Kick-off: locking holding pliers for clutch hubs and flywheels

Motorcycle mechanics need to stop a clutch hub, flywheel or sprocket from turning while they loosen or tighten its centre nut. We want hand-held locking pliers that grip the part and stay gripped, so that nobody has to squeeze them while working the spanner. We plan for 20,000 a year.

What it must fit:
- Clutch hubs 60 to 110 mm across, by two opposite square grooves, 4 mm wide and 3 mm deep.
- Flywheels and sprockets, by two 8 mm holes, 60 to 110 mm apart between centres.
- The grooves may lie deep in the clutch, so the tool must reach 20 mm down past whatever it rests over.
- The nut must stay clear for a socket 30 mm across, on every hub and hole spacing above.

What it must do:
- Hold 100 N m in either direction, on a 100 mm hub or in holes 60 mm apart. The parts are oily.
- Adjust to any size in the range without tools, and keep its setting.
- Stay locked with no hand squeezing it.
- Let go with one finger, at no more than 60 N, and then open by itself.

Limits:
- No longer than 400 mm at any setting, so that it fits a tool-chest drawer.
- No heavier than 0.9 kg.
- It lives in oily, sometimes damp workshops and must not rust there.

One tool must do both jobs, with no loose adapters to lose. Processes, materials and suppliers are open. Please come back with a layout, the sums behind it and a plain verdict on each point above, including anything that falls short.

# The design

**Hold by shape, not by squeeze**

Holding 100 N m by friction on an oily 100 mm hub, at a coefficient of 0.1, takes 100 / (0.1 × 0.1) = 10 kN of clamp. No hand tool of 0.9 kg should try that. The grooves and holes can carry the torque on their flanks, so the clamp only has to keep the tool seated. I set it at 200 N.

The flank force is 100,000 / 100 = 1,000 N on each hub groove, and 100,000 / 60 = 1,670 N on each flywheel hole. It runs mostly along the jaws, but part of it pries one jaw open. With the tips 151 mm from the pivot, that part is 100,000 / (2 × 151) = 331 N, whatever the hub size. With the clamp, a jaw sees 531 N sideways, or 80 N m about the pivot.

Plain pliers would leave the 331 N to the mechanic: 331 × 151 / 130 = 385 N of constant squeeze, 130 mm behind the pivot. So the jaws lock with a toggle.

**Long jaws, so that the tips enter the grooves**

As pliers open, their tips lean in the grooves. On a 110 mm hub, jaws 151 mm long lean 22° (fixed) and 19° (moving), since they shut on a line 4 mm off the pivot. At 100 mm the fixed one would lean 34° and need a 4.1 mm groove, even with the bevel described next.

The jaws are 4 mm plate. At 22° a square-edged tip would need a groove 4.9 mm wide. A bevel 1.5 mm deep over 5 mm cuts that to 3.5 mm. Its 17° slope lies nearly parallel to the groove wall on a hub of about 90 mm.

**Two tools on one pair of jaws**

Each jaw ends in a tip bent square to one side and carries a round pin on the other. Turning the tool over changes the job. Interchangeable ends would be loose pieces, and their sockets would have to carry the same bending as the jaw.

The tips reach 27 mm below the jaws. The pins sit 11.5 mm outside the jaws' inner edges, which leaves 36 mm for a socket when they are 60 mm apart.

A load halfway down a tip bends the jaw flatwise. The worst section is at the pin's hole, 18 mm wide net: 944 × 14.5 / 48 = 285 MPa. At the very end of the tip it is 570 MPa. Medium carbon steel C45, hardened to 44 HRC, carries both.

**A toggle with a screw behind it**

The moving jaw has a heel 40 mm from the pivot. The moving handle joins that heel to a link, and the link's round end bears on the adjusting screw. The two toggle arms are 34.6 and 78.5 mm long. They lock 2.5° past straight, with the middle joint about 1 mm over the line, so load on the jaws presses the toggle against its stop.

A straight toggle has one length, so the jaw gap has to be set elsewhere. One millimetre at the screw moves the tips about 3.4 mm. A stepped adjustment of 2 mm would jump 7 mm, more than the depth of both grooves together. An M10 × 1.5 screw gives any setting, and its 3° lead angle keeps it from backing off.

At 80 N m the link carries 80 / 0.0387 = 2.1 kN. Its end, of 6.1 mm radius and 4 mm thick, presses on the flat screw at 0.418 × √(2,100 × 206,000 / (4 × 6.1)) ≈ 1,760 MPa. Line contact begins to yield at about 1.67 times the yield strength, so both must be hardened to at least 1,760 / 1.67 = 1,050 MPa. This is the most highly stressed contact in the tool.

**One sheet for the frame**

The fixed handle holds the jaws, guides the link and carries the screw's thread. A machined block on a separate grip would add joints in the load path. One 2.5 mm pressing of S355 does it all: flat cheeks round the jaws, a slotted tube for the link, and a rear end curled to a barrel, welded and tapped.

The slot is 4.7 mm wide at its narrowest. A 12 mm cross pin through the link's end rides behind its lips, so the link cannot fall out.

Two rivets 33.5 mm apart hold the fixed jaw. The front one takes 531 × 169 / 33.5 = 2.7 kN in double shear, about 70 MPa.

**Letting go**

A small lever in the moving handle has its front arm under a lobe on the link. Pressing its tail lifts the lobe and pushes the toggle back over centre. An extension spring from the heel to a tab in the fixed handle then opens the jaws.

**Making 20,000 a year**

- Jaws and link are blanked from strip, which asks for rounded corners. The tips are bent to a 6 mm inside radius before hardening.
- Both handles and the lever are pressed from S355 as open channels with round backs and gradual changes of width.
- Screw and pins are cold headed from 23MnB4. The screw's thread and knurl are rolled.
- The spring is coiled from 0.8 mm wire.
- Everything is nickel plated except the link and its cross pin, which are blackened and oiled.

Bought parts are five 5 mm rivets, a 3 mm low-head rivet for the lever and a 4 × 12 slotted spring pin.

**Putting it together**

Peen a pin into each jaw. Rivet the fixed jaw between the cheeks and run in the screw. Drive the cross pin into the link, put that end into the open channel and slide it back behind the lips. Rivet in the moving jaw and hook on the spring. Pin the lever into the moving handle, then rivet that handle to the heel and the link. Pivot rivets are spun at the head only, so that their shanks stay free.

**Verdict on the brief**

- Hubs 60 to 110 mm: met. The tool locks in the grooves of a 125 mm hub and opens to 136 mm.
- Grooves 4 × 3 mm: met, 3.5 mm needed at most.
- Holes 8 mm, 60 to 110 mm apart: met. The pins lock 25 to 128 mm apart and are at most 8.00 mm across once plated, so only a hole under 8.00 mm could refuse them.
- Reach of 20 mm: met over the clutch, with 25.5 mm below the pins' peened heads and 21.5 mm below the rivet heads at the pivot. Missed at the knob, more than 300 mm behind the tips: it leaves 29 − 9.25 = 19.75 mm, and must shrink from 18.5 to under 18 mm across.
- Socket of 30 mm: met, 36 mm at the tightest.
- 100 N m: to be tested. The sums above hold, with the link's contact closest to its limit. Loaded halfway up, the holding pins see 1,670 × 5 / 26.3 = 317 MPa at their roots, so their strength after peening must be specified before release. The mechanic also has to resist about 400 N on the handles, 250 mm from the hub's centre.
- Adjusting without tools: met, by the knurled knob. Keeping the setting: to be tested.
- Staying locked: to be tested; the geometry holds it past centre.
- Release at 60 N: missed in part. I estimate 25 N at the 200 N clamp, but about 100 N if the screw is set so tight that the clamp reaches 1 kN. At the 1.4 kN of a hard squeeze that becomes about 140 N. Before release the lever must have three times its present leverage, for 140 / 3 = 47 N, and more travel at its tail, or the 8.5° that it now swings the link would shrink to 2.8°, hardly past the 2.5° to centre. A trial must show that it still takes the toggle far enough over centre to open. The model still has the lever with its present leverage and travel.
- Opening by itself: to be tested. The spring's estimated margin over the weight of the parts is about half as much again on the largest hub, but only about a sixth at the open stop.
- Length: met, 361 mm of the 400 allowed, with the screw at its widest setting.
- Mass: met, 750 g against 900 g.
- Both jobs with no loose adapters: met. The tips are bent from the jaws and the pins are peened into them.
- Rust: to be tested on the nickel, missed on the link and its cross pin. Blackened steel rusts once its oil is gone, so the link must be plated and the cross pin made of stainless steel.

**What I accept, and what stays open**

The tool is for a light clamp. Near 1.4 kN, which a hard squeeze on an overtight screw can reach, I expect the fixed jaw's neck, the channel and the front rivet to begin to yield. The link's contact, at 1,760 × √(5.5 / 2.1) ≈ 2,850 MPa, would dent. This is still open: the tool needs a device that limits the clamp, which isn't in the model yet. The moving jaw has only 0.1 mm of side play, less after plating. That limits wobble at the tip to an estimated 1.2 mm but leaves little room for dirt, so a trial in gritty oil must settle the play. With the screw far out, the jaw meets its stop before the handles are fully open. The link's end then slides off the screw, held by its cross pin, and the next squeeze brings it back.

design.py (build123d, millimetres) builds the pieces and their assembly, and ends with product, the parts list, where each made piece names the folder of its shop programs. Its other words: bodies: what moves as one, the first standing still; joins: how the copies of a body hold; joints: a tree, each at 0 in the pose drawn; after: joints that move first; holds_by: the pair that keeps a setting, or hand, or load; stops: copies that meet at the end of a range; loops: pins that close a linkage; springs: their two ends; order: each copy with the way it comes from, and how far; show: about six seconds of the product at work; stands: false if it is held, hung or bolted down; set: formed after fitting; yearly: how many are made in a year; spec: the ratings, loads, sizes and flows of such a product; tolerances: datums, sizes and fits that matter, by piece.

FILE: design.py
"""Clutch hub and flywheel holding pliers: toggle-locking pliers with two long flat jaws."""
from math import asin, atan2, degrees, radians, sin

from build123d import *


# Stock and fastenings. Outlines are rows of x, y and corner radius.
PLATE = 4                                  # jaws and link
FRAME_SHEET = 2.5                          # fixed handle
SHEET = 2                                  # moving handle
LEVER_SHEET = 1.5
REACH = 45                                 # forming tools run out to this y
SIDE_PLAY = 0.1
CHEEK = PLATE / 2 + FRAME_SHEET            # outer half width of the fixed handle, which is tight on the fixed jaw
JAW_PLAY, RELIEF_Y = 0.1, 8                # below this y the cheeks are coined wider, for the moving jaw
FORK = PLATE / 2 + SIDE_PLAY + SHEET       # outer half width of the moving handle round heel and link
RIVET, RIVET_HOLE, TIGHT_HOLE = 5, 5.2, 5.1    # shank; holes of the pivots, and of the fixed jaw's rivets
RIVET_HEAD = (8.75, 3)                     # across and high
SMALL_RIVET, SMALL_HOLE, SMALL_HEAD = 3, 3.2, (5.5, 0.8)    # the release pin, a DIN 7338 rivet

# Jaws: origin on pivot A, tip toward -x
FIXED_ANGLE, MOVING_ANGLE = 7, 27
INNER_EDGE = -4                            # the jaws shut on this line
JAW_WIDTH, NECK_WIDTH, TIP_WIDTH = 30, 22.5, 12
TAPER_X, BEND_X = -110, -143
BEND_R = 6                                 # the least that this steel bears
TIP_DEPTH, TIP_R = 29, 1.5                 # from the middle of the plate; its corners
DROP = BEND_R + PLATE / 2                  # the bend ends so far under the middle of the plate
NOSE = BEND_X - BEND_R - PLATE             # x of the tips' outer faces
BEVEL_DEPTH, BEVEL_WIDTH = 1.5, 5          # along the edge that enters the hub's groove
BOSS, NOTCH = 6.5, 7                       # radii round A, of the moving jaw and of its room in the fixed one
# The tang's back lies in the handle's crown, and its lower edge stops the open jaw
FIXED_TANG = [(-NOTCH, INNER_EDGE, 2), (-NOTCH, NOTCH, 6.9), (2.4, NOTCH, 6.9), (20.5, -6.9, 5), (26.5, 2, 8), (26.5, 15.2, 6),
              (-6, 22.5, 200), (-30, 25.5, 40), (-60, INNER_EDGE + JAW_WIDTH, 200)]
MOVING_HEEL = [(-BOSS, INNER_EDGE, 2), (-BOSS, BOSS, 6.4), (BOSS, BOSS, 6.4), (BOSS, -27, 12), (4, -33.5, 6), (4, -48, 7.5),
               (-10, -48, 6), (-17, INNER_EDGE - JAW_WIDTH, 6)]
HEEL_PIVOT = (-4, -40)                     # pivot B
SPRING_EYE, EYE_D, EYE_SINK = (2.5, -26), 3, 6

# Holding pins
PIN_X, PIN_INSET = -134, 11.5
PIN_D, PIN_HEIGHT = 7.9, 10                # 8 +0/-0.2 once plated, to enter 8 mm flywheel holes
PIN_BAND = 0.08                            # plus or minus, as headed
PIN_HOLE, PIN_SINK, PIN_SHANK, PIN_ROOT = 6.5, 7, 6.45, 0.3    # peening swells the shank tight; radius at its root
PEEN_D, PEEN_HEIGHT = 9, 1.5
PIN_BODY = [(0, PIN_HEIGHT, 0), (PIN_D / 2, PIN_HEIGHT, 0.8), (PIN_D / 2, 0, 0), (PIN_SHANK / 2, 0, PIN_ROOT)]

# Fixed handle: origin on pivot A, x along the screw
JAW_RIVETS = [(-17, 12.5), (16.5, 11)]
AXIS_Y = 11.5
TUBE = 9                                   # outer half width of the grip
ROLL_START, ROLL_END = 75, 95
WALL_Y, LIP_CURL = 8.2, 69                 # the lips begin here, and are rolled in so far
NECK_X, BARREL_X, HANDLE_END = 138, 143, 153.5
THREAD, PITCH = 10, 1.5                    # M10
BARREL = (THREAD - PITCH) / 2 + FRAME_SHEET    # outer radius of the end that is curled shut, welded and tapped
LIP, BARREL_LIP = radians(LIP_CURL) * (TUBE - FRAME_SHEET / 2), radians(90) * (BARREL - FRAME_SHEET / 2)    # unrolled
FIXED_BACK = [(-34, 26), (-4, 25.7), (19, 23.4), (42, 21.1), (60, 20.6), (ROLL_START - 1, AXIS_Y + TUBE)]
FIXED_FLARE, FLARE_LEAD = (21, 44), 0.6    # from the cheeks' width to the grip's; it opens early, to clear the spring's loop
FIXED_TAIL = [(NECK_X, AXIS_Y + TUBE, TUBE), (BARREL_X, AXIS_Y + BARREL, BARREL), (HANDLE_END + 1, AXIS_Y + BARREL, BARREL)]
FIXED_EDGE = [(-31.5, 30, 0), (-29, 9, 40), (-14, -21, 19), (32, -7.5, 90), (67, WALL_Y - LIP, 80), (NECK_X, WALL_Y - LIP, 0),
              (BARREL_X, AXIS_Y - BARREL_LIP, 0), (HANDLE_END, AXIS_Y - BARREL_LIP, 0), (HANDLE_END, 30, 0)]
TAB_X, TAB_WIDTH, TAB_LENGTH, TAB_ANGLE, TAB_R = 63, 2.5, 8, 45, 2    # lanced tab for the spring

# Adjusting screw: origin on its flat end, which the link rocks on
END_D, END_CHAMFER = 7.5, 1.2
SCREW_LENGTH, KNOB_D, KNOB_LENGTH = 55.5, 18.5, 9    # the knob's diamond knurl is rolled on, and drawn plain
SHANK_D = THREAD - 0.65 * PITCH - 0.1      # the thread is rolled up from this, to 6g after plating
THREAD_END = SCREW_LENGTH - 1.5 * PITCH
KNOB = [(SHANK_D / 2, SCREW_LENGTH, 0.5), (KNOB_D / 2, SCREW_LENGTH, 1),
        (KNOB_D / 2, SCREW_LENGTH + KNOB_LENGTH, 1), (0, SCREW_LENGTH + KNOB_LENGTH, 0)]
SHUT, WIDE = 5, 39.7

# Moving handle and release lever: origin on pivot B
HANDLE_ANGLE = -40
LINK_PIVOT = (32.5, 12)                    # pivot C
LEVER_PIVOT = (100.5, 7.5)
GRIP, GRIP_END, FORK_DEPTH = 6.3, 170, 8.5
MOVING_BACK = [(-12, -21), (0, -11.8), (11, -6.3), (26, -2), (44, 1), (60, 1.5), (76, 0.2),
               (101, -4.6), (130, -10.4), (156, -13), (174, -13.8)]
MOVING_FLARE = (38, 66)
MOVING_EDGE = [(-10.5, 5.9, 8.2), (38, 22.2, 35), (80, 15.5, 100), (100, 14, 20), (130, -5.2, 70), (168, -9, 8), (173, -16, 0),
               (FORK_DEPTH + 3, -16, 0), (FORK_DEPTH, -3.5, 1), (-5.5, -10.5, 7.5)]
LEVER = GRIP - SHEET - 0.2                 # outer half width
LEVER_BACK = [(62, 3.5), (76, 2.4), (100, 0), (118, -1), (146, 0.6), (174, 1.3)]
LEVER_EDGE = [(66, -3, 0), (66, 7.5, 2), (88, 8.5, 20), (100, 14, 7), (121, 5.6, 35), (148, 7.6, 60),
              (173, 5, 0), (173, -3, 0)]    # front arm
SPOON_R, SPOON_FLARE, SPOON_WIDTH, LEVER_END = 16, (140, 172), 14, 171
RELEASE = 9.3                              # degrees of lever

# Toggle link: origin on pivot C, x toward D
END_X, END_R = 97, 6.1                     # the middle of its round end is point D
CROSS_PIN, CROSS_LENGTH = 4, 12
OVER_CENTRE = 2.5                          # degrees

WIRE, SPRING_D, COILS, SPRING_FREE = 0.8, 6, 38, 41
HOOK_REACH = 4.5                           # the rear hook lies so far down its tab


def turned(point, angle):
    return Vector(point).rotate(Axis.Z, angle)


def heading(v):
    return degrees(atan2(v.Y, v.X))


# The linkage: jaw pivot A is the origin
B = turned(HEEL_PIVOT, MOVING_ANGLE)
C = B + turned(LINK_PIVOT, HANDLE_ANGLE)
D = Vector(END_X, AXIS_Y)
P = B + turned(LEVER_PIVOT, HANDLE_ANGLE)
FIXED_HOLES = [tuple(turned(p, -FIXED_ANGLE))[:2] for p in JAW_RIVETS]
LINK_LENGTH, LINK_ANGLE = (D - C).length, heading(D - C)
LOCK = heading(C - B) - LINK_ANGLE - OVER_CENTRE    # the link's swing in the moving handle

# The link's outline: hidden stop foot, notched back, round end, and the lobe that lands on the release lever.
LINK_EDGE = [(-11.1, 7.7, 2), (3, 7.7, 10), (12, 6.2, 10), (33, 6, 3), (39, 1.5, 5), (46, END_R, 5),
             (LINK_LENGTH + END_R, END_R, END_R - 0.01), (LINK_LENGTH + END_R, -END_R, END_R - 0.01),
             (64, -END_R, 40), (47, -9, 10), (41, -20.1, 6), (30.5, -16.6, 6), (27.5, -10, 4), (12, -9.2, 20), (-5.5, -7.2, 6)]

# The spring runs from the near side of the jaw's eye to the back of the tab
TAB_ROOT = Vector(TAB_X, AXIS_Y + TUBE - FRAME_SHEET - TAB_R)
ANCHOR = TAB_ROOT + turned((HOOK_REACH, TAB_R + FRAME_SHEET + 0.7 * WIRE), -TAB_ANGLE)
EYE = turned(SPRING_EYE, MOVING_ANGLE)
HOOK = EYE + (ANCHOR - EYE).normalized() * (EYE_D - WIRE) / 2
SPRING_RUN = ANCHOR - HOOK


def outline(rows):
    """The face inside corners (x, y, radius)."""
    with BuildSketch(mode=Mode.PRIVATE) as sketch:
        Polygon(*[row[:2] for row in rows], align=None)
        for x, y, radius in rows:
            if radius:
                fillet(sketch.vertices().sort_by_distance((x, y))[0], radius)
    return sketch.face()


def blend(x, span, start, end, lead=1):
    """Runs smoothly from start to end as x crosses span; sooner if lead is under 1."""
    s = min(max((x - span[0]) / (span[1] - span[0]), 0), 1) ** lead
    return start + (end - start) * s * s * (3 - 2 * s)


def stations(back, flare, narrow, wide, lead=1, steps=22):
    """Rows of x, y of the back and outer half width, evenly along a channel."""
    line = Edge.make_spline([Vector(p) for p in back])
    return [(p.X, p.Y, blend(p.X, flare, narrow, wide, lead)) for p in (line @ (i / steps) for i in range(steps + 1))]


FIXED_ROWS = stations(FIXED_BACK, FIXED_FLARE, CHEEK, TUBE, FLARE_LEAD, 35)
MOVING_ROWS = stations(MOVING_BACK, MOVING_FLARE, FORK, GRIP)
LEVER_ROWS = stations(LEVER_BACK, SPOON_FLARE, LEVER, SPOON_R)


def form(rows, way, inset=0, tail=()):
    """The round-backed body of a channel that opens toward way * y, inset from its outside: smooth through rows, straight through tail."""
    with BuildPart(mode=Mode.PRIVATE) as body:
        for part in (rows, [rows[-1], *tail]) if tail else (rows,):
            for x, back, half in part:
                with BuildSketch(Plane.YZ.offset(x)), Locations(((back + way * REACH) / 2, 0)):
                    SlotOverall(abs(back - way * REACH) - 2 * inset, 2 * (half - inset))
            loft(ruled=part is not rows)
    return body.part


def spring_tab():
    """The tab that is lanced out of the fixed handle's back and bent inward."""
    with BuildPart(mode=Mode.PRIVATE) as tab:
        with BuildSketch(Plane.YZ.offset(TAB_X)), Locations((AXIS_Y + TUBE - FRAME_SHEET / 2, 0)):
            Rectangle(FRAME_SHEET, TAB_WIDTH)
        revolve(axis=Axis(TAB_ROOT, (0, 0, -1)), revolution_arc=TAB_ANGLE)
        extrude(tab.faces().sort_by(Axis.X)[-1], TAB_LENGTH)
    return tab.part


def tab_window():
    """The opening that the tab leaves, carried down to the tab's end."""
    low = spring_tab().vertices().sort_by(Axis.X)[-1].Y
    with BuildPart(mode=Mode.PRIVATE) as window, Locations((TAB_X, low)):
        Box(TAB_LENGTH + FRAME_SHEET, TUBE, TAB_WIDTH, align=(Align.MIN, Align.MIN, Align.CENTER))
    return window.part


def cheek_relief():
    """The room that the moving jaw turns in."""
    with BuildPart(mode=Mode.PRIVATE) as relief, Locations((FIXED_BACK[0][0], RELIEF_Y)):
        Box(FIXED_FLARE[1] - FIXED_BACK[0][0], REACH, PLATE + JAW_PLAY, align=(Align.MIN, Align.MAX, Align.CENTER))
    return relief.part


def thread_bore():
    """The tapped hole for the screw."""
    with BuildPart(mode=Mode.PRIVATE) as bore, Locations(Pos(HANDLE_END, AXIS_Y) * Rot(Y=90)):
        Cylinder(THREAD / 2, 2 * (HANDLE_END - NECK_X))
    return bore.part


def make_fixed_channel():
    """The fixed handle as pressed, with its lips and barrel still open."""
    with BuildPart() as channel:
        add(form(FIXED_ROWS, -1, tail=FIXED_TAIL))
        add(form(FIXED_ROWS, -1, FRAME_SHEET, FIXED_TAIL), mode=Mode.SUBTRACT)
        extrude(outline(FIXED_EDGE), 2 * TUBE, both=True, mode=Mode.INTERSECT)
        Cylinder(RIVET_HOLE / 2, 4 * TUBE, mode=Mode.SUBTRACT)
        with Locations(*JAW_RIVETS):
            Cylinder(TIGHT_HOLE / 2, 4 * TUBE, mode=Mode.SUBTRACT)
        add([cheek_relief(), tab_window()], mode=Mode.SUBTRACT)
        add(spring_tab())
    return channel.part


def lip_section(x, curl, y=WALL_Y, width=TUBE, length=LIP):
    """One lip, rolled in by curl degrees from y down."""
    root, half = Vector(y, width - FRAME_SHEET / 2), Vector(0, FRAME_SHEET / 2)

    def across(part, side):
        angle = curl * part
        chord = length * part * (sin(radians(angle / 2)) / radians(angle / 2) if angle else 1)
        return root + turned((-chord, 0), angle / 2) + turned(side * half, angle)

    with BuildSketch(Plane.YZ.offset(x), mode=Mode.PRIVATE) as section:
        with BuildLine():
            for side in (1, -1):
                ThreePointArc(across(0, side), across(0.5, side), across(1, side)) if curl else Line(across(0, side), across(1, side))
            for part in (0, 1):
                Line(across(part, 1), across(part, -1))
        make_face()
    return section.sketch.face()


def make_fixed_handle():
    """The channel with its lips rolled in, to leave a slot for the link, and its end curled to the screw's barrel."""
    with BuildPart(mode=Mode.PRIVATE) as lips:
        loft([lip_section(x, blend(x, (ROLL_START, ROLL_END), 0, LIP_CURL)) for x in range(ROLL_START, ROLL_END + 1, 4)])
        extrude(lip_section(ROLL_END, LIP_CURL), NECK_X - ROLL_END, dir=(1, 0, 0))
        loft([lip_section(NECK_X, LIP_CURL), lip_section(BARREL_X, 88, AXIS_Y, BARREL, BARREL_LIP * 88 / 90)])
        mirror(about=Plane.XY)
    with BuildPart() as handle:
        add(make_fixed_channel())
        with BuildSketch():
            Polygon((ROLL_START, WALL_Y), (ROLL_START, -REACH), (HANDLE_END + 1, -REACH), (HANDLE_END + 1, REACH),
                    (BARREL_X, REACH), (BARREL_X, AXIS_Y), (NECK_X, WALL_Y), align=None)
        extrude(amount=2 * TUBE, both=True, mode=Mode.SUBTRACT)
        add(lips.part)
        with BuildSketch(Plane.YZ.offset(BARREL_X)), Locations((AXIS_Y, 0)):
            Circle(BARREL)
        extrude(amount=HANDLE_END - BARREL_X)
        add(thread_bore(), mode=Mode.SUBTRACT)
    return handle.part


def make_channel(rows, sheet, edge, end, width):
    """A channel that opens toward +y, trimmed to its edge, with an oval tail of that width at end."""
    with BuildPart(mode=Mode.PRIVATE) as channel:
        add(form(rows, 1))
        add(form(rows, 1, sheet), mode=Mode.SUBTRACT)
        extrude(outline(edge), width, both=True, mode=Mode.INTERSECT)
        with BuildSketch(Plane.XZ):
            Rectangle(2 * (end - width), width)
            with Locations((end - width, 0)):
                Ellipse(width, width / 2)
        extrude(amount=REACH, both=True, mode=Mode.INTERSECT)
        with Locations(LEVER_PIVOT):
            Cylinder(SMALL_HOLE / 2, 2 * width, mode=Mode.SUBTRACT)
    return channel.part


def make_moving_handle():
    with BuildPart() as handle:
        add(make_channel(MOVING_ROWS, SHEET, MOVING_EDGE, GRIP_END, 2 * GRIP + 2))
        with Locations((0, 0), LINK_PIVOT):
            Cylinder(RIVET_HOLE / 2, 4 * GRIP, mode=Mode.SUBTRACT)
    return handle.part


def make_release_lever():
    return make_channel(LEVER_ROWS, LEVER_SHEET, LEVER_EDGE, LEVER_END, SPOON_WIDTH)


def jaw_outline(side, root):
    """The flat of a jaw up to the bend; side is 1 for the fixed jaw and -1 for the moving one."""
    return [(BEND_X, INNER_EDGE, 0), *root, (TAPER_X, INNER_EDGE + side * JAW_WIDTH, 30), (BEND_X, INNER_EDGE + side * NECK_WIDTH, 0)]


def pin_place(side):
    return PIN_X, INNER_EDGE + side * PIN_INSET


def make_jaw(side, root, holes, hole_d):
    with BuildPart() as jaw:
        extrude(outline(jaw_outline(side, root)), PLATE / 2, both=True)
        revolve(jaw.faces().sort_by(Axis.X)[0], Axis((BEND_X, 0, -DROP), (0, -1, 0)), 90)
        with BuildSketch(Plane.YZ.offset(BEND_X - DROP)):
            tip = [(0, -DROP, 0), (NECK_WIDTH, -DROP, 0), (TIP_WIDTH, -TIP_DEPTH, TIP_R), (0, -TIP_DEPTH, TIP_R)]
            add(outline([(INNER_EDGE + side * y, z, r) for y, z, r in tip]))
        extrude(amount=PLATE / 2, both=True)
        with BuildSketch():
            Polygon((NOSE, INNER_EDGE), (NOSE + BEVEL_DEPTH, INNER_EDGE), (NOSE, INNER_EDGE + side * BEVEL_WIDTH), align=None)
        extrude(amount=TIP_DEPTH, dir=(0, 0, -1), mode=Mode.SUBTRACT)
        with Locations(*holes):
            Hole(hole_d / 2)
        with Locations((*pin_place(side), PLATE / 2)):
            CounterSinkHole(PIN_HOLE / 2, PIN_SINK / 2, PLATE, 90)
    return jaw.part


def make_fixed_jaw():
    return make_jaw(1, FIXED_TANG, FIXED_HOLES, TIGHT_HOLE)


def make_moving_jaw():
    with BuildPart() as jaw:
        add(make_jaw(-1, MOVING_HEEL, [(0, 0), HEEL_PIVOT], RIVET_HOLE))
        with Locations(*[Pos(SPRING_EYE) * Rot(X=flip) * Pos(Z=PLATE / 2) for flip in (0, 180)]):
            CounterSinkHole(EYE_D / 2, EYE_SINK / 2, PLATE, 90)
    return jaw.part


def make_toggle_link():
    with BuildPart() as link:
        extrude(outline(LINK_EDGE), PLATE / 2, both=True)
        Hole(RIVET_HOLE / 2)
        with Locations((LINK_LENGTH, 0)):
            Hole(CROSS_PIN / 2)
    return link.part


def make_cross_pin():
    """Slotted spring pin, as driven in: free, it is 4.5 across."""
    with BuildPart() as pin:
        Cylinder(CROSS_PIN / 2, CROSS_LENGTH)
        chamfer(pin.edges().filter_by(GeomType.CIRCLE), 0.3)
        Hole(0.3 * CROSS_PIN)
        Box(CROSS_PIN, 0.5, CROSS_LENGTH, align=(Align.MAX, Align.CENTER, Align.CENTER), mode=Mode.SUBTRACT)
    return pin.part


def make_adjusting_screw():
    with BuildPart() as screw:
        with BuildSketch(Plane.XZ):
            add(outline([(0, 0, 0), (END_D / 2, 0, 0), (THREAD / 2, END_CHAMFER, 0), (THREAD / 2, THREAD_END, 0),
                         (SHANK_D / 2, THREAD_END, 0), *KNOB]))
        revolve(axis=Axis.Z)
    return screw.part


def make_holding_pin():
    with BuildPart() as pin:
        with BuildSketch(Plane.XZ):
            add(outline([*PIN_BODY, (PIN_SHANK / 2, -PLATE, 0),
                         (PEEN_D / 2, -PLATE, 0), (PEEN_D / 2, -PLATE - PEEN_HEIGHT, 1), (0, -PLATE - PEEN_HEIGHT, 0)]))
        revolve(axis=Axis.Z)
    return pin.part


def make_spring():
    with BuildPart() as spring:
        with BuildSketch():
            Circle(SPRING_D / 2)
            Circle(SPRING_D / 2 - WIRE, mode=Mode.SUBTRACT)
        extrude(amount=SPRING_RUN.length)
    return spring.part


def make_rivet(d, grip, head=RIVET_HEAD):
    """Solid rivet with domed heads, as set."""
    r, high = head[0] / 2, head[1]
    dome = (r * r + high * high) / (2 * high)
    with BuildPart() as rivet:
        with BuildSketch(Plane.XZ):
            with BuildLine():
                RadiusArc((0, high), (r, 0), dome)
                Polyline((r, 0), (d / 2, 0), (d / 2, -grip), (r, -grip))
                RadiusArc((r, -grip), (0, -grip - high), dome)
                Line((0, -grip - high), (0, high))
            make_face()
        revolve(axis=Axis.Z)
    return rivet.part


def xyz(point, lift=0):
    """A point in the plane of the linkage, which lies so high that the tips touch the floor."""
    return [Vector(point).X, Vector(point).Y, TIP_DEPTH + lift]


def at(point, angle=0, lift=0):
    return Location(xyz(point, lift), angle)


if __name__ == "__main__":
    pin, cheek_rivet, fork_rivet = make_holding_pin(), make_rivet(RIVET, 2 * CHEEK), make_rivet(RIVET, 2 * FORK)
    assembly = Compound(children=[
        at((0, 0)) * make_fixed_handle(),  # Fixed handle-1
        at((0, 0), FIXED_ANGLE) * make_fixed_jaw(),  # Fixed jaw-1
        at((0, 0), MOVING_ANGLE) * make_moving_jaw(),  # Moving jaw-1
        at(turned(pin_place(1), FIXED_ANGLE), lift=PLATE / 2) * pin,  # Holding pin-1
        at(turned(pin_place(-1), MOVING_ANGLE), lift=PLATE / 2) * pin,  # Holding pin-2
        at(B, HANDLE_ANGLE) * make_moving_handle(),  # Moving handle-1
        at(B, HANDLE_ANGLE) * make_release_lever(),  # Release lever-1
        at(C, LINK_ANGLE) * make_toggle_link(),  # Toggle link-1
        at(D) * make_cross_pin(),  # Cross pin-1
        at((END_X + END_R, AXIS_Y)) * Rot(Y=90) * make_adjusting_screw(),  # Adjusting screw-1
        at(HOOK, heading(SPRING_RUN)) * Rot(Y=90) * make_spring(),  # Spring-1
        *[at(p, lift=CHEEK) * cheek_rivet for p in (*JAW_RIVETS, (0, 0))],  # Cheek rivet
        *[at(p, lift=FORK) * fork_rivet for p in (B, C)],  # Fork rivet
        at(P, lift=GRIP) * make_rivet(SMALL_RIVET, 2 * GRIP, SMALL_HEAD),  # Release pin-1
    ])

UP, TURNS = [0, 0, 1], 360 / PITCH         # degrees of screw for each mm
OUT_OF_HANDLE = list(turned((0, 1), HANDLE_ANGLE))
TIP = (NOSE + PLATE / 2, INNER_EDGE)       # the edge that stands in the hub's groove
TORQUE, HUB, HOLES = 100000, 100, 60       # N mm held, on a hub so wide or in flywheel holes so far apart


def holding(on, side, angle, point, lift, span):
    """The torque's force on a tip or pin: tangent to the work, the way that opens the moving jaw."""
    way = turned((-side, 0), angle + side * degrees(asin(span / 2 / -point[0])))
    return {"on": on, "newtons": round(TORQUE / span), "way": list(way), "at": xyz(turned(point, angle), lift)}


product = {
    "name": "Clutch hub and flywheel holding pliers",
    "yearly": 20000,

    "pieces": {
        # The three pressings are of S355MC, the cold-forming strip of this grade
        # Lips and barrel are rolled in on the bare pressing; then the barrel's seam is welded, and the handle is tapped and plated
        "Fixed handle": {"folder": "fixed_handle", "material": "structural steel S355", "finish": "nickel",
                         "threads": [{"male": False, "d": THREAD, "pitch": PITCH, "from": [BARREL_X, AXIS_Y, 0], "to": [HANDLE_END, AXIS_Y, 0]}]},
        "Fixed jaw": {"folder": "fixed_jaw", "material": "steel C45", "finish": "nickel"},
        "Moving jaw": {"folder": "moving_jaw", "material": "steel C45", "finish": "nickel"},
        "Holding pin": {"folder": "holding_pin", "material": "bolt steel 23MnB4", "finish": "nickel", "set": True},
        "Moving handle": {"folder": "moving_handle", "material": "structural steel S355", "finish": "nickel"},
        "Release lever": {"folder": "release_lever", "material": "structural steel S355", "finish": "nickel"},
        "Toggle link": {"folder": "toggle_link", "material": "steel C45", "finish": "blackened steel"},
        "Adjusting screw": {"folder": "adjusting_screw", "material": "bolt steel 23MnB4", "finish": "nickel",
                            "threads": [{"male": True, "d": THREAD, "pitch": PITCH, "from": [0, 0, END_CHAMFER], "to": [0, 0, THREAD_END]}]},
        "Spring": {"folder": "spring", "material": "spring steel", "finish": "nickel"},
        # Pivot rivets are spun over at the head only, so that their shanks stay free
        "Cheek rivet": {"bought": f"RIVET {RIVET}x{2 * CHEEK:g}", "finish": "nickel"},
        "Fork rivet": {"bought": f"RIVET {RIVET}x{2 * FORK:g}", "finish": "nickel"},
        "Release pin": {"bought": f"low-head rivet DIN 7338 {SMALL_RIVET} x 15", "finish": "nickel", "material": "steel", "set": True},
        "Cross pin": {"bought": f"slotted spring pin ISO 8752 {CROSS_PIN} x {CROSS_LENGTH}", "finish": "blackened steel", "material": "spring steel"},
    },
    "bodies": {
        "frame": ["Fixed handle-1", "Fixed jaw-1", "Holding pin-1", "Cheek rivet-1", "Cheek rivet-2", "Cheek rivet-3"],
        "screw": ["Adjusting screw-1"],
        "jaw": ["Moving jaw-1", "Holding pin-2"],
        "handle": ["Moving handle-1", "Fork rivet-1", "Fork rivet-2", "Release pin-1"],
        "link": ["Toggle link-1", "Cross pin-1"],
        "lever": ["Release lever-1"],
    },
    "joins": [["Cross pin-1", "Toggle link-1", "press"],
              ["Holding pin-1", "Fixed jaw-1", "stake"], ["Holding pin-2", "Moving jaw-1", "stake"]],
    "joints": [
        # With the handles open the screw also runs in until its thread ends, and past WIDE it comes right out.
        {"name": "adjust", "type": "screw", "on": "frame", "moves": "screw", "at": xyz(D), "axis": [1, 0, 0], "pitch": PITCH,
         "range": [0, WIDE * TURNS], "after": {"toggle": -36.5}},
        # These two follow the loop and don't turn all round: the jaw goes from -20 (shut) to 34.5 (on the fixed jaw's tang)
        {"name": "jaw", "type": "hinge", "on": "frame", "moves": "jaw", "at": xyz((0, 0)), "axis": UP},
        {"name": "handle", "type": "hinge", "on": "jaw", "moves": "handle", "at": xyz(B), "axis": UP},
        # Locked, the toggle lies 1 past centre, and the load keeps it on its stop
        {"name": "toggle", "type": "hinge", "on": "handle", "moves": "link", "at": xyz(C), "axis": UP,
         "range": [LOCK, 0], "after": {"adjust": SHUT * TURNS}},
        {"name": "release", "type": "hinge", "on": "handle", "moves": "lever", "at": xyz(P), "axis": UP,
         "range": [-RELEASE, 0], "holds_by": "hand"},
    ],
    # Spring and load keep the link's round end on the screw and on the channel's back. If the open jaw reaches its stop first,
    # the end slides forward on its cross pin, and the next squeeze brings it back
    "loops": [{"between": ["screw", "link"], "type": "ball", "at": xyz(D)}],
    "stops": [{"joint": "toggle", "at": LOCK, "between": ["Toggle link-1", "Release lever-1"]},
              {"joint": "toggle", "at": 0, "between": ["Toggle link-1", "Moving handle-1"]},
              {"joint": "release", "at": 0, "between": ["Release lever-1", "Moving handle-1"]},
              {"joint": "release", "at": -RELEASE, "between": ["Release lever-1", "Moving handle-1"]}],
    "springs": [{"copy": "Spring-1", "from": ["jaw", xyz(HOOK)], "to": ["frame", xyz(ANCHOR)]}],
    "order": [
        {"put": ["Fixed handle-1"]},
        {"group": "fixed jaw", "steps": [{"put": ["Fixed jaw-1"]}, {"put": ["Holding pin-1"], "from": UP, "travel": 15}]},
        {"put": ["@fixed jaw"], "from": [0, -1, 0], "travel": 50},    # up into the crown, where the holes line up
        {"put": ["Cheek rivet-1", "Cheek rivet-2"], "from": UP, "travel": 20},
        {"put": ["Adjusting screw-1"], "from": [1, 0, 0], "travel": 60},
        {"group": "link", "steps": [{"put": ["Toggle link-1"]}, {"put": ["Cross pin-1"], "from": UP, "travel": 15}]},
        {"put": ["@link"], "path": [[-17, 0, 0], [-6, -7, 0], [0, -25, 0]]},    # into the open channel, then back behind the lips
        {"group": "moving jaw", "steps": [{"put": ["Moving jaw-1"]}, {"put": ["Holding pin-2"], "from": UP, "travel": 15}]},
        {"put": ["@moving jaw"], "from": [0.1, -1, 0], "travel": 35},
        {"put": ["Cheek rivet-3"], "from": UP, "travel": 20},
        {"put": ["Spring-1"], "from": [0, -1, 0], "travel": 30},    # hooked on the tab, then stretched into the eye
        {"group": "handle", "steps": [{"put": ["Moving handle-1"]}, {"put": ["Release lever-1"], "from": OUT_OF_HANDLE, "travel": 25},
                                      {"put": ["Release pin-1"], "from": UP, "travel": 20}]},
        {"put": ["@handle"], "from": [0, -1, 0], "travel": 35},
        {"put": ["Fork rivet-1", "Fork rivet-2"], "from": UP, "travel": 20},
    ],
    "show": [{"move": {"adjust": 2 * SHUT * TURNS, "toggle": 0}, "seconds": 0.8},             # set the screw
             {"move": {"toggle": LOCK}, "seconds": 1.2},                                     # squeeze and lock
             {"move": {"adjust": WIDE * TURNS, "toggle": LOCK}, "seconds": 1.4},             # out to the largest hub
             {"move": {"adjust": 2 * SHUT * TURNS, "toggle": LOCK}, "seconds": 1.2},
             {"move": {"release": -RELEASE, "toggle": LOCK + 8.5}, "seconds": 0.6},          # the lever trips the toggle
             {"move": {"toggle": 0}, "seconds": 0.5},                                        # the spring opens it
             {"move": {"release": 0, "adjust": 0, "toggle": 0}, "seconds": 0.8}],
    "stands": False,
    "tolerances": {"Holding pin": {"features": [{"at": [PIN_D / 2, 0, PIN_HEIGHT / 2], "size": [-PIN_BAND, PIN_BAND]}]}},
    # The jaws clamp lightly, with 200 N; that builds up only in the last degrees before centre, not over the whole travel
    "spec": {"grams": 750, "work": [{"drive": "handle", "by": "hand", "out": "jaw", "travel": 25, "newtons": 200 * -NOSE}],
             "loads": [holding("Fixed jaw-1", 1, FIXED_ANGLE, TIP, -TIP_DEPTH / 2, HUB),
                       holding("Moving jaw-1", -1, MOVING_ANGLE, TIP, -TIP_DEPTH / 2, HUB),
                       holding("Holding pin-1", 1, FIXED_ANGLE, pin_place(1), (PLATE + PIN_HEIGHT) / 2, HOLES),
                       holding("Holding pin-2", -1, MOVING_ANGLE, pin_place(-1), (PLATE + PIN_HEIGHT) / 2, HOLES)]},
}
